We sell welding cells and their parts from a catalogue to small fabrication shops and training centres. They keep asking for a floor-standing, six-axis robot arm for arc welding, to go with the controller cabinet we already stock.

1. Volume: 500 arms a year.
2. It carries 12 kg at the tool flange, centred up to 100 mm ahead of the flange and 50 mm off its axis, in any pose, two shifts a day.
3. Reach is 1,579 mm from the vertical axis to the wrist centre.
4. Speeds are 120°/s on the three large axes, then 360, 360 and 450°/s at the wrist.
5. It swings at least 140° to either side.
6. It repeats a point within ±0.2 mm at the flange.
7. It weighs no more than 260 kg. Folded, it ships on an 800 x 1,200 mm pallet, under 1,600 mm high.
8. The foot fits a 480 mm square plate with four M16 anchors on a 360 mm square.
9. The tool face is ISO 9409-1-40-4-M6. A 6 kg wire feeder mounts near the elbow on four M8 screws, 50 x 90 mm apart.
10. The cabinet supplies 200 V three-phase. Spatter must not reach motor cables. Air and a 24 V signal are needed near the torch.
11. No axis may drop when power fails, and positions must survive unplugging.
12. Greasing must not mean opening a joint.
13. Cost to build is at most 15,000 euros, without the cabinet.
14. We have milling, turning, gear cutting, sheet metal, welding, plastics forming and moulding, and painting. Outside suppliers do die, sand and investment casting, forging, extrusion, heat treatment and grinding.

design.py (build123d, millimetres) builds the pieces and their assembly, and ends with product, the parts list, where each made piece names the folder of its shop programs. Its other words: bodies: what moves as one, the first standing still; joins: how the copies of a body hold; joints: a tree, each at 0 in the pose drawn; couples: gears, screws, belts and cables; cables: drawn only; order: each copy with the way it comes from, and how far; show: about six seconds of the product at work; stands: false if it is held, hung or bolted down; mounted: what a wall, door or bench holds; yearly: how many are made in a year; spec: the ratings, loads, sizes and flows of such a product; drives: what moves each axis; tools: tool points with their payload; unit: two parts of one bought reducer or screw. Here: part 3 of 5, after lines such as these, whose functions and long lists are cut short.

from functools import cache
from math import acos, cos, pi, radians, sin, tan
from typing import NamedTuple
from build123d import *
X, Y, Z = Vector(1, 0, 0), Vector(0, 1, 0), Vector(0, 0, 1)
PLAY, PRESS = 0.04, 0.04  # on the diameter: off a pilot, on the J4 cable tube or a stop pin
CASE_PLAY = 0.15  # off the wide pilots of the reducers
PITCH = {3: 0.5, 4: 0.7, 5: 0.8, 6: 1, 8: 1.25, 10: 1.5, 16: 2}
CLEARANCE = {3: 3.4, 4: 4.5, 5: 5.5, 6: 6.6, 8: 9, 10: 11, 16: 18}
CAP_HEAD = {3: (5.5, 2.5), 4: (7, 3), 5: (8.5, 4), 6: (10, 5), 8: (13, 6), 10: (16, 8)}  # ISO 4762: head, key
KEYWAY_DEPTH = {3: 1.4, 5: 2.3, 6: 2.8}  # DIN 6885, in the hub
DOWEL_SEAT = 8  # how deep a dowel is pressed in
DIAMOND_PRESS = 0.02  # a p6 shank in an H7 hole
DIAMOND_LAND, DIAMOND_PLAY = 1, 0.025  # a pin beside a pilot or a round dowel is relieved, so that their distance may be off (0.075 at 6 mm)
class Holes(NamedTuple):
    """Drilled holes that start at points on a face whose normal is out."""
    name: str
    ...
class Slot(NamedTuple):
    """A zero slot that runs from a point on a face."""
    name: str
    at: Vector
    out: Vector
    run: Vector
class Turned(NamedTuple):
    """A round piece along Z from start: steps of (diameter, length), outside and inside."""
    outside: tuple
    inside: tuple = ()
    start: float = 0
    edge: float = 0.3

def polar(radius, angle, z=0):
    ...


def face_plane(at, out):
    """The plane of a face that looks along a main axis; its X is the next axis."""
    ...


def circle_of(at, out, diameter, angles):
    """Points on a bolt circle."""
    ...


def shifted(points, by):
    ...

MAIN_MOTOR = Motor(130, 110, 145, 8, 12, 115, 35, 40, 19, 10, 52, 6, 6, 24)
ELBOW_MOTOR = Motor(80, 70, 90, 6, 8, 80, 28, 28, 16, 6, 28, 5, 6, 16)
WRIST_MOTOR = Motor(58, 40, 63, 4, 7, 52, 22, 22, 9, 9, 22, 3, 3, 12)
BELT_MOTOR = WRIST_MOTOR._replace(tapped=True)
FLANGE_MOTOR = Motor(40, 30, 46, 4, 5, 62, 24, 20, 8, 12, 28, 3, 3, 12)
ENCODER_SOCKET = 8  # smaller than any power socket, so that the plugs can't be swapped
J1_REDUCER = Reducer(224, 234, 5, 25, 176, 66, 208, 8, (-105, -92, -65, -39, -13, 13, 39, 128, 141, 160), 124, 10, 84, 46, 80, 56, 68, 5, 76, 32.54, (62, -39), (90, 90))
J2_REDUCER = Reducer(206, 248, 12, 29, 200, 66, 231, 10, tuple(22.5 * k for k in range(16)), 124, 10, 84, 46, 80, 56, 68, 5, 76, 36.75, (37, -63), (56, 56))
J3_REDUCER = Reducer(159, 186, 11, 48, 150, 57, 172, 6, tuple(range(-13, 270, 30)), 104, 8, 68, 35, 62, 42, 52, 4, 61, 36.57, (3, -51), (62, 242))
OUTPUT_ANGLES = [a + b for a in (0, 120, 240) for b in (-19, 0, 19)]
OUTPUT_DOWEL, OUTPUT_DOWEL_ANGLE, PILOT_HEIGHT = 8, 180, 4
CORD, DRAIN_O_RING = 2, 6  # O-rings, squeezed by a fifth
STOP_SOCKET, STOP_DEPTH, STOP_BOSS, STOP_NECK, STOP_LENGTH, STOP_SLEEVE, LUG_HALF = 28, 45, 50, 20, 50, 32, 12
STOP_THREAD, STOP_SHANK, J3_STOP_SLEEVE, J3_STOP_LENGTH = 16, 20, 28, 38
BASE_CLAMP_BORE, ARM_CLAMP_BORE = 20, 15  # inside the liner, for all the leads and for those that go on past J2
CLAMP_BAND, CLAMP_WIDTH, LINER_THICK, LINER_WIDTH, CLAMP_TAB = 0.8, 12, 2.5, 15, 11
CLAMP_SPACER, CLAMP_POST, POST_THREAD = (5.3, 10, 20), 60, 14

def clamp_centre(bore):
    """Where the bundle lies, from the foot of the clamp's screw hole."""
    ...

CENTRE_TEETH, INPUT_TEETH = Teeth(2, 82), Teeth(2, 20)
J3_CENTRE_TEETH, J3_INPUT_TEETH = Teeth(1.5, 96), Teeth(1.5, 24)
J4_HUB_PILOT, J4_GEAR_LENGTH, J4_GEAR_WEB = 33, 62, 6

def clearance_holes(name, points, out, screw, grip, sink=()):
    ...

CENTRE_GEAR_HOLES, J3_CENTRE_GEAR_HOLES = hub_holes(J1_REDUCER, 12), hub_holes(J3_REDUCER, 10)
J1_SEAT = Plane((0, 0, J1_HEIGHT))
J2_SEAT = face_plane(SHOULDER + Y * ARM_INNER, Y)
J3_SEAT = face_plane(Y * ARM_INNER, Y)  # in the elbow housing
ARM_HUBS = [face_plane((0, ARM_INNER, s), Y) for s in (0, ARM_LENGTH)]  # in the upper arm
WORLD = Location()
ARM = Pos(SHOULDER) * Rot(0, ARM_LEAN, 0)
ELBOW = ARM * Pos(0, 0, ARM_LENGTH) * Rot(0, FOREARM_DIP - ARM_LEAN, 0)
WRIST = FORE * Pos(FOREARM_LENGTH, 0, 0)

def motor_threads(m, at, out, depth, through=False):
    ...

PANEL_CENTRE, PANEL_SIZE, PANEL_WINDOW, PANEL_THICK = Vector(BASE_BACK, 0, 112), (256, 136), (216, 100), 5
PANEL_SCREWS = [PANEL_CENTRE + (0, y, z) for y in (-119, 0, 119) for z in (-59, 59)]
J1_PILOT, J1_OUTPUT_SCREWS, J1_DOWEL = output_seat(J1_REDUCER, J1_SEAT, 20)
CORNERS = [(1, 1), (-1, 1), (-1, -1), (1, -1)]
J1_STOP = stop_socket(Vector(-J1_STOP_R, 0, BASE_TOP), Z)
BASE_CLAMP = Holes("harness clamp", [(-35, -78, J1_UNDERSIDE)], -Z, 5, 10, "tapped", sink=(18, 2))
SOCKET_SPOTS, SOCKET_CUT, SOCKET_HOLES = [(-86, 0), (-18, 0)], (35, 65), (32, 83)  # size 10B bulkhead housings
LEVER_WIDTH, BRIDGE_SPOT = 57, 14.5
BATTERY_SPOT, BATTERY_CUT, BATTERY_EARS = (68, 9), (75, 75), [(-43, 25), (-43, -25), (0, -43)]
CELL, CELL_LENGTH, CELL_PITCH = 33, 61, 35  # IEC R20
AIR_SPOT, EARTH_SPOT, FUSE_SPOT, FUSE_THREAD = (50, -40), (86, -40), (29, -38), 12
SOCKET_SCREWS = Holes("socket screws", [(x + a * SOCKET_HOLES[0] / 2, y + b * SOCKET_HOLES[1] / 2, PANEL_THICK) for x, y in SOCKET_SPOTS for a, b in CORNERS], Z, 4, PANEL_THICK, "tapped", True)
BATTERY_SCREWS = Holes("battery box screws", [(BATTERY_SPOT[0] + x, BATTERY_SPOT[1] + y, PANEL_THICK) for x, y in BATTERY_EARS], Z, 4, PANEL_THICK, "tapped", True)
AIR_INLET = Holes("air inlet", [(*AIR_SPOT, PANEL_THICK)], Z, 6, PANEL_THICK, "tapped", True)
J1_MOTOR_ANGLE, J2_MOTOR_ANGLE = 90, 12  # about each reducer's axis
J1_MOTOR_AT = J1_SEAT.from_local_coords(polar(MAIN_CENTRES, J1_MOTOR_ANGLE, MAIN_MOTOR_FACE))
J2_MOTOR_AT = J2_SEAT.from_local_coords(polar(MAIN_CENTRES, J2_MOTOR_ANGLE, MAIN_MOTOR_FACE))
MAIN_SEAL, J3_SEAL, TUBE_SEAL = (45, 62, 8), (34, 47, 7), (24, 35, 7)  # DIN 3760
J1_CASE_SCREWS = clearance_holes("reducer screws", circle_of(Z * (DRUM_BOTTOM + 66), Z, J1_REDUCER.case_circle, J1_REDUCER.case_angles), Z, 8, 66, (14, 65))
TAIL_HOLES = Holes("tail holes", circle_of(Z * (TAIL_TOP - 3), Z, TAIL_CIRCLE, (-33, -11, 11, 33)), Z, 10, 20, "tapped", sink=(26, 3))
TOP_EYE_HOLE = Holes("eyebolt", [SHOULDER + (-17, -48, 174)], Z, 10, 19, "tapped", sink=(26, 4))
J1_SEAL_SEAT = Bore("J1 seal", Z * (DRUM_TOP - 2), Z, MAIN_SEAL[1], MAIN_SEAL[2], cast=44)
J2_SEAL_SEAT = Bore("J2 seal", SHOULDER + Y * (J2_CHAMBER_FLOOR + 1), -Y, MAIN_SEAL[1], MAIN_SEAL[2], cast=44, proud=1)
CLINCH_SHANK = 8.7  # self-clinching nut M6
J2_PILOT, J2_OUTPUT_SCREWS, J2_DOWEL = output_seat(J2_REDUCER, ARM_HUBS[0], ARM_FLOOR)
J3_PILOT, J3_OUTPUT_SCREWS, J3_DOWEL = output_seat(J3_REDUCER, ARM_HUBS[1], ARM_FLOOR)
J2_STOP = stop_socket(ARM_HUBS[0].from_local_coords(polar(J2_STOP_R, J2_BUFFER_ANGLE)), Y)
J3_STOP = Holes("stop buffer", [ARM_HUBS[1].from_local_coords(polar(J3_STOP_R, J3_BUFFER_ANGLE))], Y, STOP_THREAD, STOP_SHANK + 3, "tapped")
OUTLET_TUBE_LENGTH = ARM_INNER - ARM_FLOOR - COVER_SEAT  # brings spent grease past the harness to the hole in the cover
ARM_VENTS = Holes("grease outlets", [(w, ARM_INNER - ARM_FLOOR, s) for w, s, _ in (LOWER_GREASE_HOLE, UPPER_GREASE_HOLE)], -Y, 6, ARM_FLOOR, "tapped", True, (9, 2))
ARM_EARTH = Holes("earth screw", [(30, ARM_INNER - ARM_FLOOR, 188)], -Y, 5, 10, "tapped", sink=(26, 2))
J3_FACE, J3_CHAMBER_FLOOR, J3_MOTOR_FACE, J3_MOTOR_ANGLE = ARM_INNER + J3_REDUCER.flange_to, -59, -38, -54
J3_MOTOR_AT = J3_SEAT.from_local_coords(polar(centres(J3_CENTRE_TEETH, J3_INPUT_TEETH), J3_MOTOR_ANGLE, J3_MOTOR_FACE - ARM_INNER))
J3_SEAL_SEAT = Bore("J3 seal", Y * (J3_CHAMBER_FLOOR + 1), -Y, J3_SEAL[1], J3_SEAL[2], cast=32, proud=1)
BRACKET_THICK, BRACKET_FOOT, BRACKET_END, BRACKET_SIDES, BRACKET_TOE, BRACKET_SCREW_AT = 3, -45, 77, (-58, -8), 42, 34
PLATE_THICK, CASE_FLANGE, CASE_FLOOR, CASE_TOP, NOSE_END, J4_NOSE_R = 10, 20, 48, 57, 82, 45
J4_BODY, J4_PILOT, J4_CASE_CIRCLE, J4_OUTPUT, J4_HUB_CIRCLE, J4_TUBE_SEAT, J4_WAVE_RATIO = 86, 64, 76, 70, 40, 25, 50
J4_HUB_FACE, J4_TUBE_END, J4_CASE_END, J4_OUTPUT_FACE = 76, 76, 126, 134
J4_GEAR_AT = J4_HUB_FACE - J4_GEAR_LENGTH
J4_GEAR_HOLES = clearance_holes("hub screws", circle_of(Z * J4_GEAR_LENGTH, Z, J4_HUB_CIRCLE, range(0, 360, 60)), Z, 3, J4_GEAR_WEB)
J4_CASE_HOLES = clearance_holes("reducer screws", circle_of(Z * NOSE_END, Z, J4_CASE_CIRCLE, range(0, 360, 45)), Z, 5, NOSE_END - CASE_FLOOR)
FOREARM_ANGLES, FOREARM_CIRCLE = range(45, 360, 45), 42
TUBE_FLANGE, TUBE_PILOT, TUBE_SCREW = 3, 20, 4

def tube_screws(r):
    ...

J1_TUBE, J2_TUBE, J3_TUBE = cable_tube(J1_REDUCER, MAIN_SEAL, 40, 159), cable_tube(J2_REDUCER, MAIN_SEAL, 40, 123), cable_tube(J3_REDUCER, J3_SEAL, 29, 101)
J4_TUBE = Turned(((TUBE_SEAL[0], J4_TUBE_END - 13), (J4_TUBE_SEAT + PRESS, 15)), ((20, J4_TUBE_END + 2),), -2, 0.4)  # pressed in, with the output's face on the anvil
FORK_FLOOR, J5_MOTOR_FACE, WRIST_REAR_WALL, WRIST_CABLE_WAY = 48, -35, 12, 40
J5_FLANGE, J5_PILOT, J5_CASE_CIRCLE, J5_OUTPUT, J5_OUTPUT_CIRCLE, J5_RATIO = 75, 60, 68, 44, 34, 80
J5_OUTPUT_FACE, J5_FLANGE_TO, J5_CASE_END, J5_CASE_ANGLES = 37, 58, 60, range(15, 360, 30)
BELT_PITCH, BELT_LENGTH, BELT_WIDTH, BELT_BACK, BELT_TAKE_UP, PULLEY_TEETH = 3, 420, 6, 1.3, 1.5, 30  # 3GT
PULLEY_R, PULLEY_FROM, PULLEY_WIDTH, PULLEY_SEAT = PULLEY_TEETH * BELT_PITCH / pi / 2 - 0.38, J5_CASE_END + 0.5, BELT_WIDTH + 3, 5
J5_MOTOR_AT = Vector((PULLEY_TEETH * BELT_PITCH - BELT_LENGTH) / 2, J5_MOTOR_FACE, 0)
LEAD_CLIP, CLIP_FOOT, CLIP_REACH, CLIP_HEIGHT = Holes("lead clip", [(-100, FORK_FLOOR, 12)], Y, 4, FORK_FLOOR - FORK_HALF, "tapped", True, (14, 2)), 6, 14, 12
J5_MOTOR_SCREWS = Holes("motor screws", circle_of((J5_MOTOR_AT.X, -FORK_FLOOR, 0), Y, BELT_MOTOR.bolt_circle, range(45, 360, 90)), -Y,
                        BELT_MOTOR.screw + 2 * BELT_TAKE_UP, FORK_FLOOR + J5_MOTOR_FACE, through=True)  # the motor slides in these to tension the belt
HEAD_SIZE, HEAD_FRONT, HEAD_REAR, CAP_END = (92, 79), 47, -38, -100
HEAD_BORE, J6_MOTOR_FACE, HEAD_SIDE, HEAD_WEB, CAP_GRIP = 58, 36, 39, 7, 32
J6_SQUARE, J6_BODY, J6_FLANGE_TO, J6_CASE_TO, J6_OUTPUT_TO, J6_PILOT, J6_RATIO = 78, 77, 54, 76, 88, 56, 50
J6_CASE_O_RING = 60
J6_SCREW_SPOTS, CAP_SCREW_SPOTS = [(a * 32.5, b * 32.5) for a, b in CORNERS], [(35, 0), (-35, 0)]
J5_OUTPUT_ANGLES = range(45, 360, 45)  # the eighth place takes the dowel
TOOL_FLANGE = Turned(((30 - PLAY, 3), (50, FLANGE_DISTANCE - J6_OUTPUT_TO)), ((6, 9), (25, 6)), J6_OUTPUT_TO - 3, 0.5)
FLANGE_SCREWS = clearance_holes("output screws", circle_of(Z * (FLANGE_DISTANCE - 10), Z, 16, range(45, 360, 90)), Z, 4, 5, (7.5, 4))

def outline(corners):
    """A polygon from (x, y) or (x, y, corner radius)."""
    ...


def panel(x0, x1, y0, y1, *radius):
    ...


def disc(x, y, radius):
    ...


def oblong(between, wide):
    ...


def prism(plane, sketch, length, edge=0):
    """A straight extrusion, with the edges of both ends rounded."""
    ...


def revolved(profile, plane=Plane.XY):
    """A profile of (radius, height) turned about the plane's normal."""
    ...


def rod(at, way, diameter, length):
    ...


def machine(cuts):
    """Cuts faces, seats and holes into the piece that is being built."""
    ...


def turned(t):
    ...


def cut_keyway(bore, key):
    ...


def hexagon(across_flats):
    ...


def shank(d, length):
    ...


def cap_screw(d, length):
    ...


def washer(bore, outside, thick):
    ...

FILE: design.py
def dowel(d, length):
    return turned(Turned(((d, length),), edge=0.1 * d))


def diamond_pin(d, length, seat=DOWEL_SEAT):
    """A round shank, and a head that bears on two lands only; they look along Y."""
    land, wide = DIAMOND_LAND / 2, 0.4 * d
    with BuildPart() as pin:
        add(turned(Turned(((d + DIAMOND_PRESS, seat), (d - DIAMOND_PLAY, length - seat)), edge=0.1 * d)))
        with BuildSketch(Plane.XY.offset(seat - 0.5)):
            Circle(d)
            add(outline([(wide, 0), (land, d / 2), (-land, d / 2), (-wide, 0), (-land, -d / 2), (land, -d / 2)]), mode=Mode.SUBTRACT)
        extrude(amount=length, mode=Mode.SUBTRACT)
    return pin.part


def o_ring(bore):
    return Solid.make_torus((bore + CORD) / 2, CORD / 2)


def o_ring_groove(bore, z, way):
    r = bore / 2
    return revolved([(r - 0.3, z), (r + CORD + 0.4, z), (r + CORD + 0.4, z + way * 0.8 * CORD), (r - 0.3, z + way * 0.8 * CORD)])


def lip_seal(shaft, outside, wide):
    """DIN 3760 A; the open side, on z = 0, faces the grease, and the lip is drawn 0.2 into its shaft."""
    r, o = shaft / 2, outside / 2
    return revolved([(o, 0), (o, wide), (r + 1, wide), (r - 0.2, 2.5), (r + 0.8, 1), (r + 2.5, 1), (r + 2.5, wide - 2), (o - 1.8, wide - 2), (o - 1.8, 0)])


def bearing_ring(size, outer):
    """A sealed ball bearing's ring; balls and seals go with the outer one"""
    bore, outside, wide = size
    section = (outside - bore) / 2
    r, race = bore / 2 + 0.32 * section + 0.03 * outer, 0.12 * section
    groove = [(r, wide / 2 - 2 * race), (r - race, wide / 2), (r, wide / 2 + 2 * race)]
    if not outer:
        b = bore / 2
        return revolved([(b, 0.2), (b + 0.2, 0), (r, 0), *groove, (r, wide), (b + 0.2, wide), (b, wide - 0.2)])
    o, land = outside / 2, outside / 2 - 0.32 * section
    return revolved([(o, 0.3), (o - 0.3, 0), (land, 0), (land, 0.2), (r, 0.2), *groove, (r, wide - 0.2), (land, wide - 0.2), (land, wide), (o - 0.3, wide), (o, wide - 0.3)])


def thread(d, start, end, male=False, pitch=None):
    return {"male": male, "d": d, "pitch": pitch or PITCH[d], "from": list(Vector(start)), "to": list(Vector(end))}


def threads_of(*hole_sets):
    return [thread(h.d, p, Vector(p) - h.out * h.depth) for h in hole_sets if h.kind == "tapped" for p in h.points]


# ---------------------------------------------------------------- servomotors
def motor_screws(m):
    if m.tapped:
        return motor_threads(m, Vector(), -Z, m.flange, True)
    return clearance_holes("motor screws", circle_of(Z * m.flange, Z, m.bolt_circle, range(45, 360, 90)), Z, m.screw, m.flange)


def motor_o_ring(m):
    return m.pilot + 3


def motor_section(m):
    with BuildSketch() as section:
        Rectangle(m.frame, m.frame)
        across = m.bolt_circle - CAP_HEAD[m.screw][0] - 2
        Rectangle(across, across, rotation=45, mode=Mode.INTERSECT)
    return section.sketch


def motor_sockets(m):
    """Size and tip of the power-and-brake socket and of the encoder socket."""
    sizes = (m.socket, ENCODER_SOCKET)
    if m is FLANGE_MOTOR:
        return [(s, face_plane((x, 3, m.stator + m.brake + m.encoder + s / 2), Z)) for s, x in zip(sizes, (6.5, -8.5))]
    spots = ((m.socket / 2, m.stator - m.socket), (-m.socket / 2, m.stator + m.brake + 0.55 * m.encoder))
    return [(s, face_plane((m.frame / 2 + s / 2, *spot), X)) for s, spot in zip(sizes, spots)]


def add_socket(size, tip, length):
    add(rod(tip.origin, -tip.z_dir, size, length))
    extrude(tip * keyed_insert(size, 0.1), -0.4 * size, mode=Mode.SUBTRACT)


def keyed_insert(size, play=0):
    r = 0.36 * size + play
    with BuildSketch() as insert:
        Circle(r)
        add(panel(0.75 * r, 2 * r, -r, r), mode=Mode.SUBTRACT)
    return insert.sketch


def socket_thread(size, tip):
    return thread(size, tip.origin, tip.origin - tip.z_dir * (size / 2), True, 1)


def cable_plug(s, turn=None):
    """A keyed plug with its coupling nut: straight, or with its lead leaving sideways at the angle turn."""
    long = s if turn is not None else 1.25 * s
    with BuildPart() as plug:
        add(revolved([(0, 0), (s / 2, 0), (s / 2, -0.4 * s), (0.65 * s, -0.4 * s), (0.65 * s, 0.1 * s), (s / 2, 0.1 * s), (s / 2, long, s / 5), (0, long)]))
        extrude(keyed_insert(s), -0.35 * s)
        if turn is not None:
            add(Rot(0, 0, turn) * rod(Z * (0.55 * s), X, 0.7 * s, s))
    return plug.part


COUPLING_BACK = 12


def coupling_socket(s):
    """A panel socket: its thread passes the bracket and takes a nut and the plug."""
    with BuildPart() as socket:
        extrude(hexagon(s + 4), -3)
        add(rod((0, 0, 0), -Z, s, COUPLING_BACK))
        add_socket(s, Plane.XY.offset(BRACKET_THICK + s), BRACKET_THICK + s)
    return socket.part


def motor_stator(m):
    with BuildPart() as stator:
        extrude(panel(-m.frame / 2, m.frame / 2, -m.frame / 2, m.frame / 2, m.frame / 12), m.flange)
        extrude(motor_section(m), m.stator)
        add(turned(Turned(((m.pilot - PLAY, 4),), start=-3)))
        journal, room = m.shaft / 2 + 2.02, m.frame / 4 + 0.5
        add(revolved([(0, -3), (journal, -3), (journal, 14), (room, 14), (room, m.stator - 10), (journal, m.stator - 10), (journal, m.stator), (0, m.stator)]), mode=Mode.SUBTRACT)
        machine([motor_screws(m)])
        add(o_ring_groove(motor_o_ring(m), 0, 1), mode=Mode.SUBTRACT)
        if m is not FLANGE_MOTOR:
            add_socket(*motor_sockets(m)[0], m.socket)
    return stator.part


def shaft_end_hole(m):
    return Holes("end screw", [(0, 0, -m.shaft_end)], -Z, m.end_screw, 3 * m.end_screw, "tapped")


def motor_rotor(m):
    """Keyed shaft, magnet drum, brake disc and code disc."""
    r, journal, drum, disc_at, tail = m.shaft / 2 - 0.01, m.shaft / 2 + 2, m.frame / 4, m.stator + 4, m.stator + m.brake + 6
    with BuildPart() as rotor:
        add(revolved([
            (0, -m.shaft_end), (r - 0.5, -m.shaft_end), (r, 0.5 - m.shaft_end), (r, -m.shoulder), (journal, -m.shoulder),
            (journal, 14.05), (drum, 14.05), (drum, m.stator - 10.05), (journal, m.stator - 10.05),
            (journal, disc_at), (drum, disc_at), (drum, disc_at + 3), (journal, disc_at + 3),
            (journal, tail - 1), (0.8 * drum, tail - 1), (0.8 * drum, tail), (0, tail)]))
        extrude(Plane.XY.offset(1 - m.shaft_end) * panel(r - 2, r + KEYWAY_DEPTH[m.key] - 0.3, -m.key / 2, m.key / 2), m.shaft_end - m.shoulder - 3)
        machine([shaft_end_hole(m)])
    return rotor.part


def motor_brake(m):
    with BuildPart() as brake:
        extrude(Plane.XY.offset(m.stator) * motor_section(m), m.brake)
        chamfer(brake.edges().group_by(Axis.Z)[-1], m.frame / 40)
        add([rod(Z * m.stator, Z, m.shaft + 5, m.brake), rod(Z * (m.stator + 3.8), Z, m.frame / 2 + 2, 3.4)], mode=Mode.SUBTRACT)
    return brake.part


def motor_encoder(m):
    start, r = m.stator + m.brake, 0.4 * m.frame
    with BuildPart() as encoder:
        add(revolved([(0, start + 8), (m.frame / 4, start + 8), (m.frame / 4, start), (r, start), (r, start + m.encoder, m.frame / 20), (0, start + m.encoder)]))
        for size, tip in motor_sockets(m)[m is not FLANGE_MOTOR:]:
            add_socket(size, tip, size / 2 + 0.18 * m.frame)
    return encoder.part


# ---------------------------------------------------------------- reducers
def rim_slot(diameter, angle, start, length):
    return Slot("zero slot", polar(diameter / 2, angle, start), polar(1, angle), Z * length)


def case_screws(r):
    points = circle_of(Z * r.flange_from, Z, r.case_circle, r.case_angles)
    if r is J1_REDUCER:
        return Holes("case screws", points, -Z, r.case_screw, r.flange_to - r.flange_from, "tapped", True)
    return clearance_holes("case screws", points, -Z, r.case_screw, r.flange_to - r.flange_from)


def output_threads(r):
    return Holes("output screws", circle_of((0, 0, 0), Z, r.output_circle, OUTPUT_ANGLES), -Z, r.output_screw, 23, "tapped")


def hub_threads(r):
    return Holes("hub screws", circle_of(Z * r.hub_face, Z, r.hub_circle, range(0, 360, 60)), Z, r.hub_screw, 12, "tapped")


def tube_threads(r):
    return Holes("tube screws", shifted(tube_screws(r).points, Z * TUBE_FLANGE), -Z, TUBE_SCREW, 9, "tapped")


def case_o_ring(r):
    return r.body + 5


def output_o_ring(r):
    return r.output_circle + 3 * r.output_screw + 6


def main_bearing_line(r, play):
    """Where carrier and case meet, over the two angular-contact bearings."""
    c = r.body / 2 - 12 + play
    return [p for z in (r.flange_from + 6, r.length - 19) for p in ((c, z - 4), (c + 4, z), (c, z + 4))], c


def reducer_case(r, jack_angles=()):
    line, c = main_bearing_line(r, 0.04)
    f, b, hub = r.flange / 2, (r.body - CASE_PLAY) / 2, r.hub / 2 + 0.03
    with BuildPart() as case:
        add(revolved([(c, r.flange_from), *line, (c, r.length - 6), (hub, r.length - 6), (hub, r.length), (b - 1, r.length), (b, r.length - 1), (b, r.flange_to),
                      (f - 0.8, r.flange_to), (f, r.flange_to - 0.8), (f, r.flange_from + 0.8), (f - 0.8, r.flange_from)]))
        add(o_ring_groove(case_o_ring(r), r.flange_to, -1), mode=Mode.SUBTRACT)
        machine([case_screws(r), rim_slot(r.flange, r.zero_slots[0], r.flange_from, 10)])
        if jack_angles:
            machine([Holes("jacking holes", circle_of(Z * r.flange_from, Z, r.case_circle, jack_angles), -Z, r.case_screw, 10)])
    return case.part

def reducer_output(r):
    line, c = main_bearing_line(r, 0)
    h, p, top = r.hollow / 2, (r.pilot - PLAY) / 2, r.length - 12
    with BuildPart() as output:
        add(revolved([(h, -PILOT_HEIGHT), (p - 0.8, -PILOT_HEIGHT), (p, 0.8 - PILOT_HEIGHT), (p, 0), (r.collar / 2, 0), (r.collar / 2, r.flange_from - 0.5), (c, r.flange_from - 0.5),
                      *line, (c, top), (h + 1, top), (h + 1, 17), (h, 17)]))
        add([o_ring_groove(output_o_ring(r), 0, 1), Pos(*r.drain) * o_ring_groove(DRAIN_O_RING, 0, 1), rod(r.drain, Z, 4, 12)], mode=Mode.SUBTRACT)
        add(o_ring_groove(r.hollow, -PILOT_HEIGHT, 1), mode=Mode.SUBTRACT)
        machine([output_threads(r), tube_threads(r), Holes("dowel", circle_of((0, 0, 0), Z, r.output_circle, [OUTPUT_DOWEL_ANGLE]), -Z, OUTPUT_DOWEL, 9)])
        machine([rim_slot(r.collar, r.zero_slots[1], 0, r.flange_from)])
    return output.part


def reducer_input(r):
    start = r.length - 11.95
    with BuildPart() as hub:
        add(turned(Turned(((r.hub + 12, 5.9), (r.hub, r.hub_face - start - 5.9), (r.hub_pilot - PLAY, 8)), ((r.hollow + 3, r.hub_face + 8 - start),), start, 0.5)))
        machine([hub_threads(r)])
    return hub.part


def race(radius, z):
    """Where the two rings of a crossed-roller bearing meet."""
    return [(radius, z - 3), (radius + 3, z), (radius, z + 3)]


J4_CASE_THREADS = Holes("case screws", J4_CASE_HOLES.points, -Z, 5, 13, "tapped")
J4_HUB_THREADS = Holes("hub screws", shifted(J4_GEAR_HOLES.points, Z * J4_GEAR_AT), -Z, 3, 8, "tapped")
J4_OUTPUT_THREADS = Holes("forearm screws", circle_of(Z * J4_OUTPUT_FACE, Z, FOREARM_CIRCLE, FOREARM_ANGLES), Z, 6, 13, "tapped")
J4_CUP_R, J4_HUB, J4_WAVE_FROM, J4_WAVE_TO = 31, 48, NOSE_END + 6, NOSE_END + 14


def j4_reducer_case():
    r, pilot, cup, hub = J4_BODY / 2, (J4_PILOT - PLAY) / 2, J4_CUP_R + 0.04, J4_HUB / 2 + 0.03
    with BuildPart() as case:
        add(revolved([(hub, NOSE_END - 3), (pilot - 0.5, NOSE_END - 3), (pilot, NOSE_END - 2.5), (pilot, NOSE_END), (r, NOSE_END), (r, J4_CASE_END - 1), (r - 1, J4_CASE_END),
                      (cup, J4_CASE_END), *race(cup, J4_CASE_END - 8)[::-1], (cup, J4_WAVE_FROM), (hub, J4_WAVE_FROM)]))
        add(o_ring_groove(J4_PILOT + 1, NOSE_END, 1), mode=Mode.SUBTRACT)
        machine([J4_CASE_THREADS])
    return case.part


def j4_reducer_output():
    """Flexspline, inner ring, output flange, and the sleeve that takes the cable tube."""
    r, bore, seat, start = (J4_OUTPUT - PLAY) / 2, J4_TUBE.inside[0][0] / 2, J4_TUBE_SEAT / 2, J4_TUBE_END - J4_TUBE.outside[1][1]
    with BuildPart() as output:
        add(revolved([(bore, J4_TUBE_END), (seat, J4_TUBE_END), (seat, start + 0.5), (seat + 0.5, start), (seat + 2, start), (seat + 2, J4_WAVE_TO), (J4_CUP_R, J4_WAVE_TO),
                      *race(J4_CUP_R, J4_CASE_END - 8), (J4_CUP_R, J4_CASE_END + 0.5), (r, J4_CASE_END + 0.5), (r, J4_OUTPUT_FACE - 0.5), (r - 0.5, J4_OUTPUT_FACE), (bore, J4_OUTPUT_FACE, 2)]))
        machine([J4_OUTPUT_THREADS, Holes("dowel", [polar(FOREARM_CIRCLE / 2, 0, J4_OUTPUT_FACE)], Z, 6, 9)])
    return output.part


def j4_wave_generator():
    steps = ((J4_HUB_PILOT - PLAY, 4), (J4_HUB, J4_WAVE_FROM - J4_HUB_FACE + 0.05), (2 * J4_CUP_R - 4, J4_WAVE_TO - J4_WAVE_FROM - 0.1))
    with BuildPart() as wave:
        add(turned(Turned(steps, ((J4_TUBE_SEAT + 5, sum(length for _, length in steps)),), J4_HUB_FACE - 4)))
        machine([J4_HUB_THREADS])
    return wave.part


J5_CASE_SCREWS = clearance_holes("case screws", circle_of(Z * J5_FLANGE_TO, Z, J5_CASE_CIRCLE, J5_CASE_ANGLES), Z, 3, J5_FLANGE_TO - FORK_FLOOR)
J5_OUTPUT_THREADS = Holes("head screws", circle_of(Z * J5_OUTPUT_FACE, Z, J5_OUTPUT_CIRCLE, J5_OUTPUT_ANGLES), -Z, 5, 6.5, "tapped")
J5_SHAFT_END = PULLEY_FROM + PULLEY_SEAT - 0.3
J5_END_THREAD = Holes("end screw", [Z * J5_SHAFT_END], Z, 3, 9, "tapped")
J5_CUP_R, J5_RACE_AT, J5_WAVE_TO = (J5_OUTPUT - PLAY) / 2, 44.5, 56


def j5_reducer_case():
    r, pilot, cup, start = J5_FLANGE / 2, (J5_PILOT - PLAY) / 2, J5_CUP_R + 0.04, HEAD_SIDE + 1
    with BuildPart() as case:
        add(revolved([(cup, start), (pilot - 0.5, start), (pilot, start + 0.5), (pilot, FORK_FLOOR), (r, FORK_FLOOR), (r, J5_FLANGE_TO), (pilot, J5_FLANGE_TO), (pilot - 1, J5_CASE_END),
                      (6.53, J5_CASE_END), (6.53, J5_WAVE_TO + 0.05), (cup, J5_WAVE_TO + 0.05), *race(cup, J5_RACE_AT)[::-1]]))
        machine([J5_CASE_SCREWS])
    return case.part


def j5_reducer_output():
    r = J5_CUP_R
    with BuildPart() as output:
        add(revolved([(0, J5_OUTPUT_FACE), (r - 0.4, J5_OUTPUT_FACE), (r, J5_OUTPUT_FACE + 0.4), *race(r, J5_RACE_AT), (r, J5_WAVE_TO - 0.5), (r - 1, J5_WAVE_TO - 0.5), (r - 1, FORK_FLOOR), (0, FORK_FLOOR)]))
        machine([J5_OUTPUT_THREADS, Holes("dowel", [polar(J5_OUTPUT_CIRCLE / 2, 0, J5_OUTPUT_FACE)], -Z, 4, 5)])
    return output.part


def j5_wave_generator():
    r, cam, key, start = BELT_MOTOR.shaft / 2 - 0.01, J5_CUP_R - 1.1, BELT_MOTOR.key, FORK_FLOOR + 0.05
    with BuildPart() as wave:
        add(revolved([(0, start), (cam, start), (cam, J5_WAVE_TO), (6.5, J5_WAVE_TO), (6.5, PULLEY_FROM), (r, PULLEY_FROM), (r, J5_SHAFT_END - 0.3), (r - 0.3, J5_SHAFT_END), (0, J5_SHAFT_END)]))
        extrude(Plane.XY.offset(PULLEY_FROM) * panel(r - 2, r + KEYWAY_DEPTH[key] - 0.3, -key / 2, key / 2), PULLEY_SEAT - 0.8)
        machine([J5_END_THREAD])
    return wave.part


def pulley(hub, seat):
    """A flanged 3GT pulley on a hub; the end washer bears at the end of its keyed seat."""
    bore, rim, end = BELT_MOTOR.shaft / 2, PULLEY_R + 2.5, hub + PULLEY_WIDTH
    with BuildPart() as wheel:
        add(revolved([(0, hub), (rim, hub), (rim, hub + 1), (PULLEY_R, hub + 1), (PULLEY_R, end - 1), (rim, end - 1), (rim, end), (0, end)]))
        add(rod((0, 0, 0), Z, 20, end))
        add(revolved([(0, 0), (bore + 0.3, 0), (bore, 0.3), (bore, seat), (7, seat), (7, end), (0, end)]), mode=Mode.SUBTRACT)
        with BuildSketch(Plane.XY.offset(hub + 1)):
            with PolarLocations(PULLEY_R - 0.3, PULLEY_TEETH):
                Circle(0.85)
        extrude(amount=PULLEY_WIDTH - 2, mode=Mode.SUBTRACT)
        cut_keyway(BELT_MOTOR.shaft, BELT_MOTOR.key)
    return wheel.part


def belt():
    # its teeth are left off
    with BuildPart() as loop:
        extrude(oblong(-J5_MOTOR_AT.X, 2 * (PULLEY_R + BELT_BACK)), BELT_WIDTH / 2, both=True)
        extrude(oblong(-J5_MOTOR_AT.X, 2 * PULLEY_R), BELT_WIDTH / 2, both=True, mode=Mode.SUBTRACT)
    return loop.part


J6_CASE_SCREWS = clearance_holes("reducer screws", [(x, y, J6_FLANGE_TO) for x, y in J6_SCREW_SPOTS], Z, 5, J6_FLANGE_TO - HEAD_FRONT)
J6_OUTPUT_THREADS = Holes("flange screws", shifted(FLANGE_SCREWS.points, -Z * FLANGE_SCREWS.depth), Z, 4, 9, "tapped")
WAVE_FROM, WAVE_TO = J6_MOTOR_FACE + FLANGE_MOTOR.shoulder, J6_MOTOR_FACE + FLANGE_MOTOR.shaft_end + 0.5


def strain_wave_case():
    """Circular spline and the outer ring of the crossed-roller bearing."""
    half, r = J6_SQUARE / 2, J6_BODY / 2
    with BuildPart() as case:
        extrude(Plane.XY.offset(HEAD_FRONT) * panel(-half - 4, half + 4, -half, half, 5), J6_FLANGE_TO - HEAD_FRONT)
        add(turned(Turned(((J6_PILOT - PLAY, 1.8), (2 * r, J6_CASE_TO - HEAD_FRONT)), start=HEAD_FRONT - 1.8, edge=0.4)))
        add(revolved([(0, 40), (24.04, 40), (24.04, 67), (27.04, 70), (24.04, 73), (24.04, J6_CASE_TO), (0, J6_CASE_TO)]), mode=Mode.SUBTRACT)
        add(o_ring_groove(J6_CASE_O_RING, HEAD_FRONT, 1), mode=Mode.SUBTRACT)
        machine([J6_CASE_SCREWS, rim_slot(J6_BODY, 90, J6_CASE_TO, -6)])
    return case.part


def strain_wave_output():
    """Flexspline cup, inner ring and output plate."""
    r = J6_BODY / 2
    with BuildPart() as output:
        add(revolved([(0, 71), (22, 71), (22, WAVE_FROM), (24, WAVE_FROM), (24, 67), (27, 70), (24, 73), (24, J6_CASE_TO + 0.5), (r, J6_CASE_TO + 0.5),
                      (r, J6_OUTPUT_TO - 1), (r - 1, J6_OUTPUT_TO), (15, J6_OUTPUT_TO), (15, TOOL_FLANGE.start), (0, TOOL_FLANGE.start)]))
        add([Pos(p) * cap_screw(4, 4) for p in circle_of(Z * J6_OUTPUT_TO, Z, 64, range(0, 360, 60))])
        machine([J6_OUTPUT_THREADS, Holes("dowel", [polar(20, 0, J6_OUTPUT_TO)], Z, 6, 7), rim_slot(J6_BODY, 90, J6_CASE_TO, 6)])
    return output.part


def wave_generator():
    r = FLANGE_MOTOR.shaft / 2
    with BuildPart() as wave:
        add(revolved([(r, WAVE_FROM), (21.9, WAVE_FROM), (21.9, WAVE_FROM + 8), (9, WAVE_FROM + 8), (9, WAVE_TO), (r, WAVE_TO)]))
        cut_keyway(FLANGE_MOTOR.shaft, FLANGE_MOTOR.key)
    return wave.part


# ---------------------------------------------------------------- fittings
def eyebolt():
    """DIN 580 M10."""
    with BuildPart() as eye:
        add(revolved([*shank(10, 17), (12.5, 0), (12.5, 4), (7, 9), (0, 9)]))
        add(Solid.make_torus(17.5, 5, Plane((0, 0, 23), z_dir=Y)))
    return eye.part


def grease_nipple():
    """DIN 71412 A M6."""
    with BuildPart() as nipple:
        add(revolved([*shank(6, 5.5), (2.4, 0), (2.4, 6), (3.3, 7.5), (2, 10), (0, 10)]))
        extrude(hexagon(7), 3.5)
    return nipple.part


def stop_buffer(length):
    """A 20 mm pin on a collar, in a urethane sleeve."""
    r = J3_STOP_SLEEVE / 2
    with BuildPart() as buffer:
        add(revolved([*shank(STOP_THREAD, STOP_SHANK), (r + 1, 0), (r + 1, 8), (r, 8), (r, length, 2), (0, length)]))
        extrude(Plane.XY.offset(length) * hexagon(10), -8, mode=Mode.SUBTRACT)
    return buffer.part


def outlet_tube():
    """A lubrication extension, M6 male to M6 female."""
    with BuildPart() as tube:
        add(revolved([*shank(6, 8), (4, 0), (4, OUTLET_TUBE_LENGTH), (0, OUTLET_TUBE_LENGTH)]))
        extrude(Plane.XY.offset(OUTLET_TUBE_LENGTH) * hexagon(9), -10)
        add([rod(Z * -8, Z, 3.5, OUTLET_TUBE_LENGTH + 8), rod(Z * OUTLET_TUBE_LENGTH, -Z, 6, 8)], mode=Mode.SUBTRACT)
    return tube.part


def user_socket():
    with BuildPart() as socket:
        add(revolved([*shank(8, 8), (5, 0), (5, 14, 1), (0, 14)]))
        extrude(hexagon(10), 5)
    return socket.part


def clinch_nut():
    return revolved([(3, -0.9), (CLINCH_SHANK / 2, -0.9), (CLINCH_SHANK / 2, 0), (5.5, 0), (5.5, 4), (3, 4)])


def thin_nut(d, across_flats):
    with BuildPart() as nut:
        extrude(hexagon(across_flats), d / 2)
        add(rod((0, 0, 0), Z, d, d / 2), mode=Mode.SUBTRACT)
    return nut.part


BARB_END = -14
BARB = [(0, BARB_END), (1.4, BARB_END), (1.8, BARB_END + 3), (1.5, BARB_END + 3), (1.5, -6), *shank(6, 6)[1:]]  # for 4 x 2.5 hose


def air_fitting():
    with BuildPart() as fitting:
        add(revolved([*BARB, (4.4, 0), (4.4, 16), (0, 16)]))
        extrude(hexagon(9), 7)
        add([rod(Z * BARB_END, Z, 2, 30), rod(Z * 7, Z, 6, 9)], mode=Mode.SUBTRACT)
    return fitting.part


def air_elbow():
    with BuildPart() as fitting:
        add(revolved([*BARB, (4.4, 0), (4.4, 17, 2), (0, 17)]))
        extrude(hexagon(9), 5)
        add(rod(Z * 11, X, 8, 14))
        add([rod(Z * BARB_END, Z, 2, 25), rod((-2, 0, 11), X, 2.5, 16), rod((5, 0, 11), X, 6, 9)], mode=Mode.SUBTRACT)
    return fitting.part


def air_plug():
    return revolved([(0, 0), (3, 0), (3, 22), (4.5, 42), (0, 42)])


def hole_plug():
    return revolved([(0, -11), (5.5, -11), (6.7, -8.5), (6.2, -8.5), (6.2, 0), (7.5, 0), (7.5, 1), (0, 1)])


def cable_bush(bore):
    """Lines the mouth of a cable tube."""
    r = bore / 2
    return revolved([(r - 1, -10), (r - 0.2, -10), (r + 0.15, -9), (r + 0.15, 0), (r + 1.6, 0), (r + 0.8, 2), (r - 1, 2, 1.5)])


def grommet():
    wall, r = WRIST_REAR_WALL, WRIST_CABLE_WAY / 2 + 0.2
    return revolved([(6.3, -wall - 3, 1), (r - 1.5, -wall - 3), (r + 0.8, -wall - 0.5), (r, -wall - 0.5), (r, 0), (r + 3, 0), (r + 3, 2), (6.3, 2, 1)])


HARNESS_HEIGHT, GUIDE_REACH, GUIDE_BORE, GUIDE_RIM, POST_HEIGHT = 30, 30, 26, 6, 15


def harness_clamp(bore):
    """The band of a P-clip; its screw draws the two tabs together, and so the loop shut. The harness runs along X."""
    _, y, radius = clamp_centre(bore)
    with BuildPart() as clamp:
        with BuildSketch(Plane.YZ):
            add(disc(y, radius, radius))
            add(panel(y, CLAMP_WIDTH / 2, 0, 2 * CLAMP_BAND))  # both tabs as one
            add(disc(y, radius, radius - CLAMP_BAND), mode=Mode.SUBTRACT)
        extrude(amount=CLAMP_WIDTH / 2, both=True)
        add(rod((0, 0, 0), Z, CLAMP_SPACER[0], 2 * CLAMP_BAND), mode=Mode.SUBTRACT)
    return clamp.part


def clamp_liner(bore):
    """The outer leads are drawn 0.7 to 0.8 into it."""
    _, y, z = clamp_centre(bore)
    with BuildPart() as liner:
        with BuildSketch(Plane.YZ):
            add(disc(y, z, bore / 2 + LINER_THICK))
            add(disc(y, z, bore / 2), mode=Mode.SUBTRACT)
        extrude(amount=LINER_WIDTH / 2, both=True)
    return liner.part


def clamp_post():
    with BuildPart() as post:
        extrude(hexagon(10), CLAMP_POST)
        add([rod((0, 0, 0), Z, 5, POST_THREAD), rod(Z * CLAMP_POST, -Z, 5, POST_THREAD)], mode=Mode.SUBTRACT)
    return post.part


def harness_guide():
    """A smooth eye on a foot; the harness runs along X, and turns and slides freely in it."""
    with BuildPart() as guide:
        add(washer(CLEARANCE[5], 14, 5))
        near, far, top = 3 - GUIDE_REACH, -3 - GUIDE_REACH, HARNESS_HEIGHT - (GUIDE_BORE + GUIDE_RIM) / 2
        extrude(Plane.YZ * outline([(-5, 2), (far, 2), (far, top), (near, top), (near, 5), (-5, 5)]), 2.5, both=True)
        add(Solid.make_torus((GUIDE_BORE + GUIDE_RIM) / 2, GUIDE_RIM / 2, face_plane((0, -GUIDE_REACH, HARNESS_HEIGHT), X)))
    return guide.part


# The wrist harness's ring closes on a foam wrap round the leads. It opens, and is drawn as a closed ring
def ring_clamp(bore, reach):
    """A ring on a post; the harness runs along Z, at reach along X."""
    with BuildPart() as clamp:
        add(washer(CLEARANCE[4], 11, POST_HEIGHT))
        extrude(Plane.XY.offset(POST_HEIGHT) * panel(4, reach - bore / 2 - 1, -3, 3), -8)
        with Locations((reach, 0, POST_HEIGHT - 10)):
            add(washer(bore, bore + 6, 10))
    return clamp.part


def lead_clip():
    """A loop on a foot, for two leads that run along Y, one above the other."""
    with BuildPart() as clip:
        add(washer(CLEARANCE[4], 11, CLIP_FOOT))
        with BuildSketch(Plane.XZ):
            add(panel(4, CLIP_REACH, 3, CLIP_FOOT))
            add(panel(CLIP_REACH - 4.5, CLIP_REACH + 4.5, 3, CLIP_HEIGHT + 5.7, 3))
            add(panel(CLIP_REACH - 2.8, CLIP_REACH + 2.8, CLIP_HEIGHT - 5.8, CLIP_HEIGHT + 4.2, 2), mode=Mode.SUBTRACT)
        extrude(amount=3, both=True)
    return clip.part


TIE_AT, TIE_LEADS = -44, 22.6


def cable_tie():
    """Round the J6 brake and the two leads beside it."""
    r, flat = FLANGE_MOTOR.frame / 2, 6.2
    side = [(flat, -r), (r, -flat), (r, flat), (flat, 2 * TIE_LEADS - r)]
    loop = outline(side + [(-x, y) for x, y in reversed(side)])
    with BuildPart() as tie:
        with BuildSketch():
            add(loop)
            offset(amount=1)
            add(loop, mode=Mode.SUBTRACT)
        extrude(amount=1.8, both=True)
    return tie.part


LUG_THICK, LUG_BARREL, LOCK_WASHER = 1.2, Vector(9, 0, 11), (5.3, 10, 1.8)


def earth_lug():
    with BuildPart() as lug:
        add(washer(*LOCK_WASHER[:2], LUG_THICK))
        extrude(panel(4, LUG_BARREL.X, -2, 2), LUG_THICK)
        add(rod(LUG_BARREL, -Z, 4.5, LUG_BARREL.Z))
    return lug.part


FUSE_TERMINALS = [(-3, 0, -40), (3, 0, -40)]


def fuse_holder():
    with BuildPart() as holder:
        add(revolved([(0, -34), (5, -34), (5, -14), (FUSE_THREAD / 2, -14), (FUSE_THREAD / 2, 0), (8, 0), (8, 3), (6, 3), (6, 10, 1), (0, 10)]))
        add([rod(tip, Z, 2.5, 6) for tip in FUSE_TERMINALS])
    return holder.part


def panel_socket(power):
    """A bulkhead housing with two locking levers. The power insert has pins; the signal insert has sockets, and two bridges on its back."""
    with BuildPart() as socket:
        with BuildSketch():
            RectangleRounded(43, 93, 4)
            with GridLocations(*SOCKET_HOLES, 2, 2):
                Circle(CLEARANCE[4] / 2, mode=Mode.SUBTRACT)
        extrude(amount=4)
        extrude(panel(-21, 21, -36.5, 36.5, 4), 28)
        extrude(Plane.XY.offset(16) * outline([(-17, -32), (17, -32), (17, 27), (12, 32), (-17, 32)]), 12, mode=Mode.SUBTRACT)
        extrude(panel(-17, 17, -32, 32, 2), -20)
        if not power:
            extrude(Plane.XY.offset(16) * outline([(-15.5, -25), (-10.5, -30), (15.5, -30), (15.5, 25), (10.5, 30), (-15.5, 30)]), 14)
            for side in (-1, 1):
                extrude(Plane.XY.offset(-20) * panel(side * BRIDGE_SPOT - 1, side * BRIDGE_SPOT + 1, -28, 28), -3)
        with BuildSketch(Plane.XY.offset(16 if power else 22)):
            with GridLocations(5, 6, 6, 7):
                Circle(0.8)
        extrude(amount=8, mode=Mode.ADD if power else Mode.SUBTRACT)
        half = LEVER_WIDTH / 2
        for end in (-1, 1):
            cheek = outline([(end * 12, 8, 3), (end * 26, 8, 3), (end * 54, 28, 3), (end * 54, 37, 3), (end * 12, 30, 3)])
            add([prism(Plane.YZ.offset(x), cheek, 3) for x in (-half, half - 3)])
            add([rod((-half, end * y, z), X, 5, LEVER_WIDTH) for y, z in ((19, 12), (50, 32))])
    return socket.part


def battery_box():
    half = BATTERY_CUT[0] / 2 - 0.5
    with BuildPart() as box:
        extrude(Plane.XY.offset(3) * panel(-half, half, -half, half, 10), -CELL_LENGTH - 4)
        with BuildSketch():
            with Locations(*BATTERY_EARS):
                Circle(7)
                Circle(CLEARANCE[4] / 2, mode=Mode.SUBTRACT)
        extrude(amount=3)
        with BuildSketch(Plane.XY.offset(3)):
            with GridLocations(CELL_PITCH, CELL_PITCH, 2, 2):
                Circle(17.2)
        extrude(amount=-CELL_LENGTH, mode=Mode.SUBTRACT)
        add(rod(Z * 3, -Z, 5, 14), mode=Mode.SUBTRACT)
    return box.part


def battery_lid():
    half = BATTERY_CUT[0] / 2 - 0.5
    with BuildPart() as lid:
        extrude(panel(-half, half, -half, half, 10), 5)
        fillet(lid.edges().group_by(Axis.Z)[-1], 2)
        add(rod((0, 0, 0), Z, CLEARANCE[5], 5), mode=Mode.SUBTRACT)
    return lid.part


def cell():
    return turned(Turned(((CELL, CELL_LENGTH - 1.5), (9, 1.5)), edge=0.5))


# ================================================================ parts list: what each piece is, and where its copies sit
PIECES, COPIES = {}, {}
YELLOW, HOOD_YELLOW = "#e0b41e paint", "#e6c832 plastic"
CAST_AL, GEAR_STEEL, BAR_AL, SHEET_AL, SHEET_STEEL = "aluminium A356", "case-hardening steel 16MnCr5", "aluminium 6061-T6", "aluminium 5052-H32", "steel DC01"
FLIP = Rot(180, 0, 0)


def on(frame, at, out, turn=0):
    return frame * face_plane(at, out).location * Rot(0, 0, turn)


def seated(frame, holes, lift=0):
    return [on(frame, Vector(p) + holes.out * lift, holes.out) for p in holes.points]


def behind(frame, holes):
    """Where screws sit that enter through holes from their far end."""
    return [at * FLIP for at in seated(frame, holes, -holes.depth)]


def place(name, body, places):
    COPIES.setdefault(name, []).extend((body, p) for p in (places if isinstance(places, list) else [places]))


def made(name, material, finish, body, places):
    PIECES[name] = {"folder": name.lower().replace(" ", "_"), "material": material, "finish": finish}
    place(name, body, places)


def bought(name, what, body, places, **facts):
    PIECES[name] = {"bought": what, **facts}
    place(name, body, places)


def screws(name, what, body, places):
    bought(name, what, body, places, finish="blackened steel")


def o_rings(name, bore, body, places):
    bought(name, f"ORING {bore}x{CORD}", body, places, material="rubber NBR")


def diamond(name, d, length, body, at):
    """Its X lies along the line to the pilot or dowel beside it."""
    bought(name, f"diamond dowel pin {d} x {length}, hardened and ground, press-fit shank p6", body, at, material="steel", finish="steel")


def pin_pair(name, length, body, frame, points):
    """A round dowel, and a diamond pin whose lands stand square to the line between the two."""
    first, second = shifted(points, -Z * DOWEL_SEAT)
    bought(f"{name} dowel", f"ISO2338 6x{length}", body, frame * Pos(first))
    diamond(f"{name} diamond pin", 6, length, body, frame * Plane(second, x_dir=second - first, z_dir=Z).location)


def seal(name, size, body, places):
    bought(name, "radial shaft seal DIN 3760 A {}x{}x{} NBR".format(*size), body, places, material="rubber NBR", finish="black rubber")


def bearing(name, what, grams, housing, shaft, at):
    for ring, body, share in (("outer", housing, 0.65), ("inner", shaft, 0.35)):
        bought(f"{name} {ring} ring", what, body, at, material="bearing steel 100Cr6", finish="steel", grams=round(grams * share, 1))


def meshed(phase, a, b, toward):
    """How gear b is turned to mesh with gear a, which is turned by phase and sees b at the angle toward."""
    return toward + 180 + 180 / b.count - (phase - toward) * a.count / b.count


MOTOR_NAMES = {
    MAIN_MOTOR: ("AC servomotor 200 V 1.4 kW 6 N m, to 4000 rpm, 130 frame, with shaft seal, 90 V brake and absolute encoder", (4700, 1700, 1300, 350), 25),
    ELBOW_MOTOR: ("AC servomotor 200 V 750 W 2.4 N m, to 4500 rpm, 80 frame, with shaft seal, 90 V brake and absolute encoder", (1600, 600, 650, 150), 20),
    WRIST_MOTOR: ("AC servomotor 200 V 200 W 0.64 N m, to 5000 rpm, 58 frame, with shaft seal, 90 V brake and absolute encoder", (600, 200, 350, 80), 12),
    BELT_MOTOR: ("AC servomotor 200 V 200 W 0.64 N m, to 5000 rpm, 58 frame, with tapped flange, 90 V brake and absolute encoder", (600, 200, 350, 80), 25),
    FLANGE_MOTOR: ("AC servomotor 200 V 100 W 0.32 N m, to 5000 rpm, 40 frame, with shaft seal, 90 V brake and absolute encoder", (300, 100, 170, 40), 12),
}
LEAD_ENDS = {}


def plug(name, size, shape, body, places):
    rating = "5-pole, 30 V" if size == ENCODER_SOCKET else f"5 poles and leading earth, 630 V {8 if size == WRIST_MOTOR.socket else 20} A"
    bought(name, f"keyed {shape} cable plug M{size} with coupling nut, {rating}", body, places, material="zinc", finish="black plastic",
           threads=[thread(size, (0, 0, -0.4 * size), (0, 0, 0), pitch=1)])


def shaft_end(axis, m, body, at):
    bought(f"{axis} end washer", "large washer {} x {} x {}".format(*END_WASHER[m.shaft]), body, at, material="steel", finish="zinc steel")
    screws(f"{axis} end screw", f"ISO4762 M{m.end_screw}x{END_SCREW_LENGTH[m.end_screw]}", body, at * Pos(0, 0, END_WASHER[m.shaft][2]))


def bushes(name, tube, body, frame, ends=(0, 1)):
    bore, length = tube.inside[0]
    mouths = (frame * Pos(0, 0, tube.start) * FLIP, frame * Pos(0, 0, tube.start + length))
    bought(name, f"push-in cable bush {bore} mm", body, [mouths[k] for k in ends], material="TPE", finish="black rubber")


def p_clip(name, bore, body, at):
    what = f"rubber-lined P-clip DIN 3016-1, {bore} x {CLAMP_WIDTH}, for M5"
    bought(name, what, body, at, material="steel", finish="zinc steel")
    bought(f"{name} liner", what, body, at, material="rubber CR", finish="black rubber")


def spaced_clip(name, bore, body, at, screw="Harness clamp screw", length=30):
    """A P-clip on a spacer; one screw shuts it and holds both."""
    bought("Clamp spacer", "spacer sleeve {} x {} x {}".format(*CLAMP_SPACER), body, at, material="steel", finish="zinc steel")
    p_clip(name, bore, body, at * Pos(0, 0, CLAMP_SPACER[2]))
    screws(screw, f"ISO4762 M5x{length}", body, at * Pos(0, 0, CLAMP_SPACER[2] + 2 * CLAMP_BAND))


def servo(axis, m, housing, at, rotor_at, plug_turn):
    """A motor with its plugs, screws and O-ring, and the washer and screw on its shaft's end."""
    what, grams, length = MOTOR_NAMES[m]
    power, signal = motor_sockets(m)
    on_stator = [socket_thread(*power)] * (m is not FLANGE_MOTOR) + threads_of(motor_screws(m))
    on_encoder = [socket_thread(*signal)] + [socket_thread(*power)] * (m is FLANGE_MOTOR)
    rotor = f"{axis} rotor"
    bought(f"{axis} motor stator", what, housing, at, material="steel", finish="black paint", grams=grams[0], threads=on_stator)
    bought(f"{axis} motor rotor", what, rotor, rotor_at, material="steel", finish="steel", grams=grams[1], threads=threads_of(shaft_end_hole(m)))
    bought(f"{axis} motor brake", what, housing, at, material="steel", finish="dark grey paint", grams=grams[2])
    bought(f"{axis} motor encoder", what, housing, at, material="PBT-GF30", finish="#c0281e plastic", grams=grams[3], threads=on_encoder)
    for name, (size, tip) in ((f"{axis} plug", power), (f"{axis} encoder plug", signal)):
        plug(name, size, "right-angle", housing, at * tip.location)
        LEAD_ENDS.setdefault(axis, []).append((housing, at * tip.location * Rot(0, 0, plug_turn), (size, 0, 0.55 * size), -X))
    screws(f"{axis} motor screw", f"ISO4762 M{m.screw}x{length}", housing, seated(WRIST, J5_MOTOR_SCREWS, SLIDE_WASHER[2]) if m.tapped else seated(at, motor_screws(m)))
    if m is not BELT_MOTOR:
        o_rings(f"{axis} motor O-ring", motor_o_ring(m), housing, at * Pos(0, 0, 0.4 * CORD))
    shaft_end(axis, m, rotor, rotor_at * Pos(0, 0, -m.shaft_end - 0.5) * FLIP)


END_WASHER, END_SCREW_LENGTH = {19: (6.4, 24, 2), 16: (6.4, 20, 2), 9: (3.2, 12, 1), 8: (3.2, 12, 1)}, {6: 16, 3: 8}
SLIDE_WASHER, SEAL_WASHER = (4.3, 12, 3), (5.2, 9, 1)
PLUG_TURN = {"J1": 0, "J2": 0, "J3": 0, "J4": 180, "J5": -90, "J6": -90}


def main_joint(axis, r, m, housing, link, frame, link_frame, gears, motor_at, motor_turn, link_screws):
    """J1, J2 or J3: the housing carries the reducer's case and the motor, the link is bolted to the output."""
    prefix, centre, pinion, hub_screws, toward = gears
    what, grams = REDUCER_NAMES[r]
    steel = {"material": "steel"}
    bought(f"{axis} reducer case", what, housing, frame, finish=YELLOW, grams=grams[0], threads=threads_of(case_screws(r)), **steel)
    bought(f"{axis} reducer output", what, link, link_frame, finish="blackened steel", grams=grams[1], threads=threads_of(output_threads(r), tube_threads(r)), **steel)
    bought(f"{axis} reducer input", what, f"{axis} input", frame, finish="steel", grams=grams[2], threads=threads_of(hub_threads(r)), **steel)
    o_rings(f"{axis} case O-ring", case_o_ring(r), housing, frame * Pos(0, 0, r.flange_to - 0.4 * CORD))
    o_rings(f"{axis} output O-ring", output_o_ring(r), link, link_frame * Pos(0, 0, 0.4 * CORD))
    o_rings("Drain O-ring", DRAIN_O_RING, link, link_frame * Pos(*r.drain, 0.4 * CORD))
    diamond(f"{axis} dowel", OUTPUT_DOWEL, 16, link, link_frame * Pos(polar(r.output_circle / 2, OUTPUT_DOWEL_ANGLE, -DOWEL_SEAT)))
    screws(f"{axis} output screw", *link_screws[:1], link, link_screws[1])
    made(f"{axis} cable tube", "steel C45", "blackened steel", link, link_frame)
    o_rings(f"{axis} tube O-ring", r.hollow, link, link_frame * Pos(0, 0, 0.4 * CORD - PILOT_HEIGHT))
    screws(f"{axis} tube screw", f"ISO7380 M{TUBE_SCREW}x10", link, seated(link_frame, tube_screws(r)))
    made(f"{prefix}entre gear", GEAR_STEEL, "steel", f"{axis} input", frame * Pos(0, 0, r.hub_face))
    screws(f"{axis} hub screw", f"ISO4762 M{r.hub_screw}x20", f"{axis} input", seated(frame * Pos(0, 0, r.hub_face), hub_screws))
    rotor_at = frame * Pos(motor_at) * Rot(0, 0, meshed(0, centre, pinion, toward))
    servo(axis, m, housing, frame * Pos(motor_at) * Rot(0, 0, motor_turn), rotor_at, PLUG_TURN[axis])
    made("J3 input gear" if axis == "J3" else "Input gear", GEAR_STEEL, "steel", f"{axis} rotor", rotor_at * Pos(0, 0, -m.shoulder) * FLIP)


REDUCER_NAMES = {
    J1_REDUCER: ("hollow cycloidal reducer 490 N m, 32.54:1, with main bearings and seal", (6000, 7700, 900)),
    J2_REDUCER: ("hollow cycloidal reducer 980 N m, 36.75:1, with main bearings and seal", (6600, 12000, 900)),
    J3_REDUCER: ("hollow cycloidal reducer 265 N m, 36.57:1, with main bearings and seal", (4000, 4100, 400)),
}
J1_FRAME, J2_FRAME, J3_FRAME = J1_SEAT.location, J2_SEAT.location, ELBOW * J3_SEAT.location
PANEL = on(WORLD, PANEL_CENTRE, X)
PANEL_FACE = PANEL * Pos(0, 0, PANEL_THICK)
BATTERY = PANEL_FACE * Pos(*BATTERY_SPOT)
MALE_M6 = [thread(6, (0, 0, 0), (0, 0, -5.5), True)]

# base
made("Base", "cast iron", YELLOW, "base", WORLD)
made("Connector panel", "mild steel S235", YELLOW, "base", PANEL)
screws("Panel screw", "ISO7380 M5x12", "base", [on(WORLD, p + X * PANEL_THICK, X) for p in PANEL_SCREWS])
for name, what, spot in zip(("Power connector", "Signal connector"), ("pin insert for motor power and brakes, 250 V 10 A a contact", "socket insert for encoders, 5 V, with 6 V and 0 V bridges"), SOCKET_SPOTS):
    bought(name, f"42-pole bulkhead connector, size 10B, two locking levers, {what}", "base", PANEL_FACE * Pos(*spot), material="aluminium", finish="grey paint", grams=160)
screws("Connector screw", "ISO4762 M4x8", "base", seated(PANEL, SOCKET_SCREWS, 4))
BATTERY_CASE = {"what": "battery case for 4 D cells, 6 V, with sprung contacts and lid", "body": "base", "material": "ABS", "finish": "black plastic"}
bought("Battery box", places=BATTERY, threads=[thread(5, Z * 3, -Z * 11)], **BATTERY_CASE)
bought("Battery lid", places=BATTERY * Pos(0, 0, 3), **BATTERY_CASE)
bought("Cell", "alkaline cell D (LR20) 1.5 V", "base", [BATTERY * Pos(a * CELL_PITCH / 2, b * CELL_PITCH / 2, 3) * (FLIP if a == b else Pos(0, 0, -CELL_LENGTH)) for a, b in CORNERS], material="steel", finish="steel", grams=140)
screws("Battery box screw", "ISO4762 M4x8", "base", seated(PANEL, BATTERY_SCREWS, 3))
screws("Battery lid screw", "ISO7380 M5x16", "base", BATTERY * Pos(0, 0, 8))
FUSE = PANEL_FACE * Pos(*FUSE_SPOT)
bought("Fuse holder", "panel fuse holder 5 x 20 with 0.5 A fuse", "base", FUSE, material="PA6", finish="black plastic", threads=[thread(FUSE_THREAD, (0, 0, 0), -Z * 14, True, 1)])
bought("Fuse holder nut", f"ISO4035 M{FUSE_THREAD}x1", "base", PANEL * Pos(*FUSE_SPOT) * FLIP, finish="zinc steel")
EARTH_LUGS = {"base": PANEL * Pos(*EARTH_SPOT) * Rot(0, 180, 0), "upper arm": seated(ARM, ARM_EARTH)[0]}

for body, at in EARTH_LUGS.items():
    bought("Earth lug", "right-angle ring terminal M5 for the earth wire", body, at, material="copper", finish="tin")
    bought("Earth washer", "serrated lock washer DIN 6798 A 5.3", body, at * Pos(0, 0, LUG_THICK), material="steel", finish="zinc steel")
    screws("Earth screw", "ISO4762 M5x8", body, at * Pos(0, 0, LUG_THICK + LOCK_WASHER[2]))
spaced_clip("Base harness clamp", BASE_CLAMP_BORE, "base", seated(WORLD, BASE_CLAMP)[0] * Rot(0, 0, 180))
bought("Air inlet", "push-in air fitting M6 with hose barb", "base", seated(PANEL, AIR_INLET), material="brass", finish="nickel", threads=MALE_M6)

# turret and the three main joints
made("Turret", "ductile iron", YELLOW, "turret", WORLD)
made("Upper arm", CAST_AL, YELLOW, "upper arm", ARM)
made("Elbow housing", CAST_AL, YELLOW, "elbow", ELBOW)
main_joint("J1", J1_REDUCER, MAIN_MOTOR, "turret", "base", J1_FRAME, J1_FRAME, ("C", CENTRE_TEETH, INPUT_TEETH, CENTRE_GEAR_HOLES, J1_MOTOR_ANGLE),
           J1_SEAT.to_local_coords(J1_MOTOR_AT), 90, ("ISO4762 M10x35", seated(WORLD, J1_OUTPUT_SCREWS)))
main_joint("J2", J2_REDUCER, MAIN_MOTOR, "turret", "upper arm", J2_FRAME, ARM * ARM_HUBS[0].location, ("C", CENTRE_TEETH, INPUT_TEETH, CENTRE_GEAR_HOLES, J2_MOTOR_ANGLE),
           J2_SEAT.to_local_coords(J2_MOTOR_AT), 0, ("ISO4762 M10x35", seated(ARM, J2_OUTPUT_SCREWS)))
main_joint("J3", J3_REDUCER, ELBOW_MOTOR, "elbow", "upper arm", J3_FRAME, ARM * ARM_HUBS[1].location, ("J3 c", J3_CENTRE_TEETH, J3_INPUT_TEETH, J3_CENTRE_GEAR_HOLES, J3_MOTOR_ANGLE),
           J3_SEAT.to_local_coords(J3_MOTOR_AT), 90, ("ISO4762 M8x30", seated(ARM, J3_OUTPUT_SCREWS)))
screws("J1 case screw", "ISO4762 M8x80", "turret", seated(WORLD, J1_CASE_SCREWS))
screws("J2 case screw", "ISO4762 M10x35", "turret", seated(J2_FRAME, case_screws(J2_REDUCER)))
screws("J3 case screw", "ISO4762 M6x50", "elbow", seated(J3_FRAME, case_screws(J3_REDUCER)))
# each seal opens toward its grease: the J1 seat is bored from the dry side, the other two from the gear chamber
seal("J1 tube seal", MAIN_SEAL, "turret", on(WORLD, J1_SEAL_SEAT.at - Z * J1_SEAL_SEAT.depth, Z))
seal("J2 tube seal", MAIN_SEAL, "turret", on(WORLD, J2_SEAL_SEAT.at, Y))
seal("J3 tube seal", J3_SEAL, "elbow", on(ELBOW, J3_SEAL_SEAT.at, Y))
bushes("Cable bush", J1_TUBE, "base", J1_FRAME)
bushes("Cable bush", J2_TUBE, "upper arm", ARM * ARM_HUBS[0].location)
bushes("J3 cable bush", J3_TUBE, "upper arm", ARM * ARM_HUBS[1].location)
bought("Eyebolt", "eyebolt DIN 580 M10", "turret", [seated(WORLD, TAIL_HOLES)[0] * Rot(0, 0, -25), *seated(WORLD, TOP_EYE_HOLE)], material="steel", finish="steel", threads=[thread(10, (0, 0, 0), -Z * 17, True)])
for body, at in (("base", on(WORLD, J1_STOP.at, Z)), ("upper arm", on(ARM, J2_STOP.at, Y))):
    made("Stop pin", "alloy steel 42CrMo4", "blackened steel", body, at)
    bought("Stop buffer", f"urethane buffer tube {STOP_NECK} x {STOP_SLEEVE} x {STOP_LENGTH - 1}, 90 Shore A", body, at * Pos(0, 0, 1), material="TPU", finish=HOOD_YELLOW)
bought("J3 stop buffer", f"stop bolt M{STOP_THREAD} 12.9 with urethane sleeve {J3_STOP_SLEEVE} x {J3_STOP_LENGTH}", "upper arm", seated(ARM, J3_STOP), material="steel", finish=YELLOW, grams=152,
       threads=[thread(STOP_THREAD, (0, 0, 0), -Z * STOP_SHANK, True)])
bought("Grease outlet tube", f"lubrication extension M6 x {OUTLET_TUBE_LENGTH}", "upper arm", seated(ARM, ARM_VENTS), material="steel", finish="blackened steel",
       threads=[thread(6, (0, 0, 0), Z * -8, True), thread(6, Z * OUTLET_TUBE_LENGTH, Z * (OUTLET_TUBE_LENGTH - 8))])
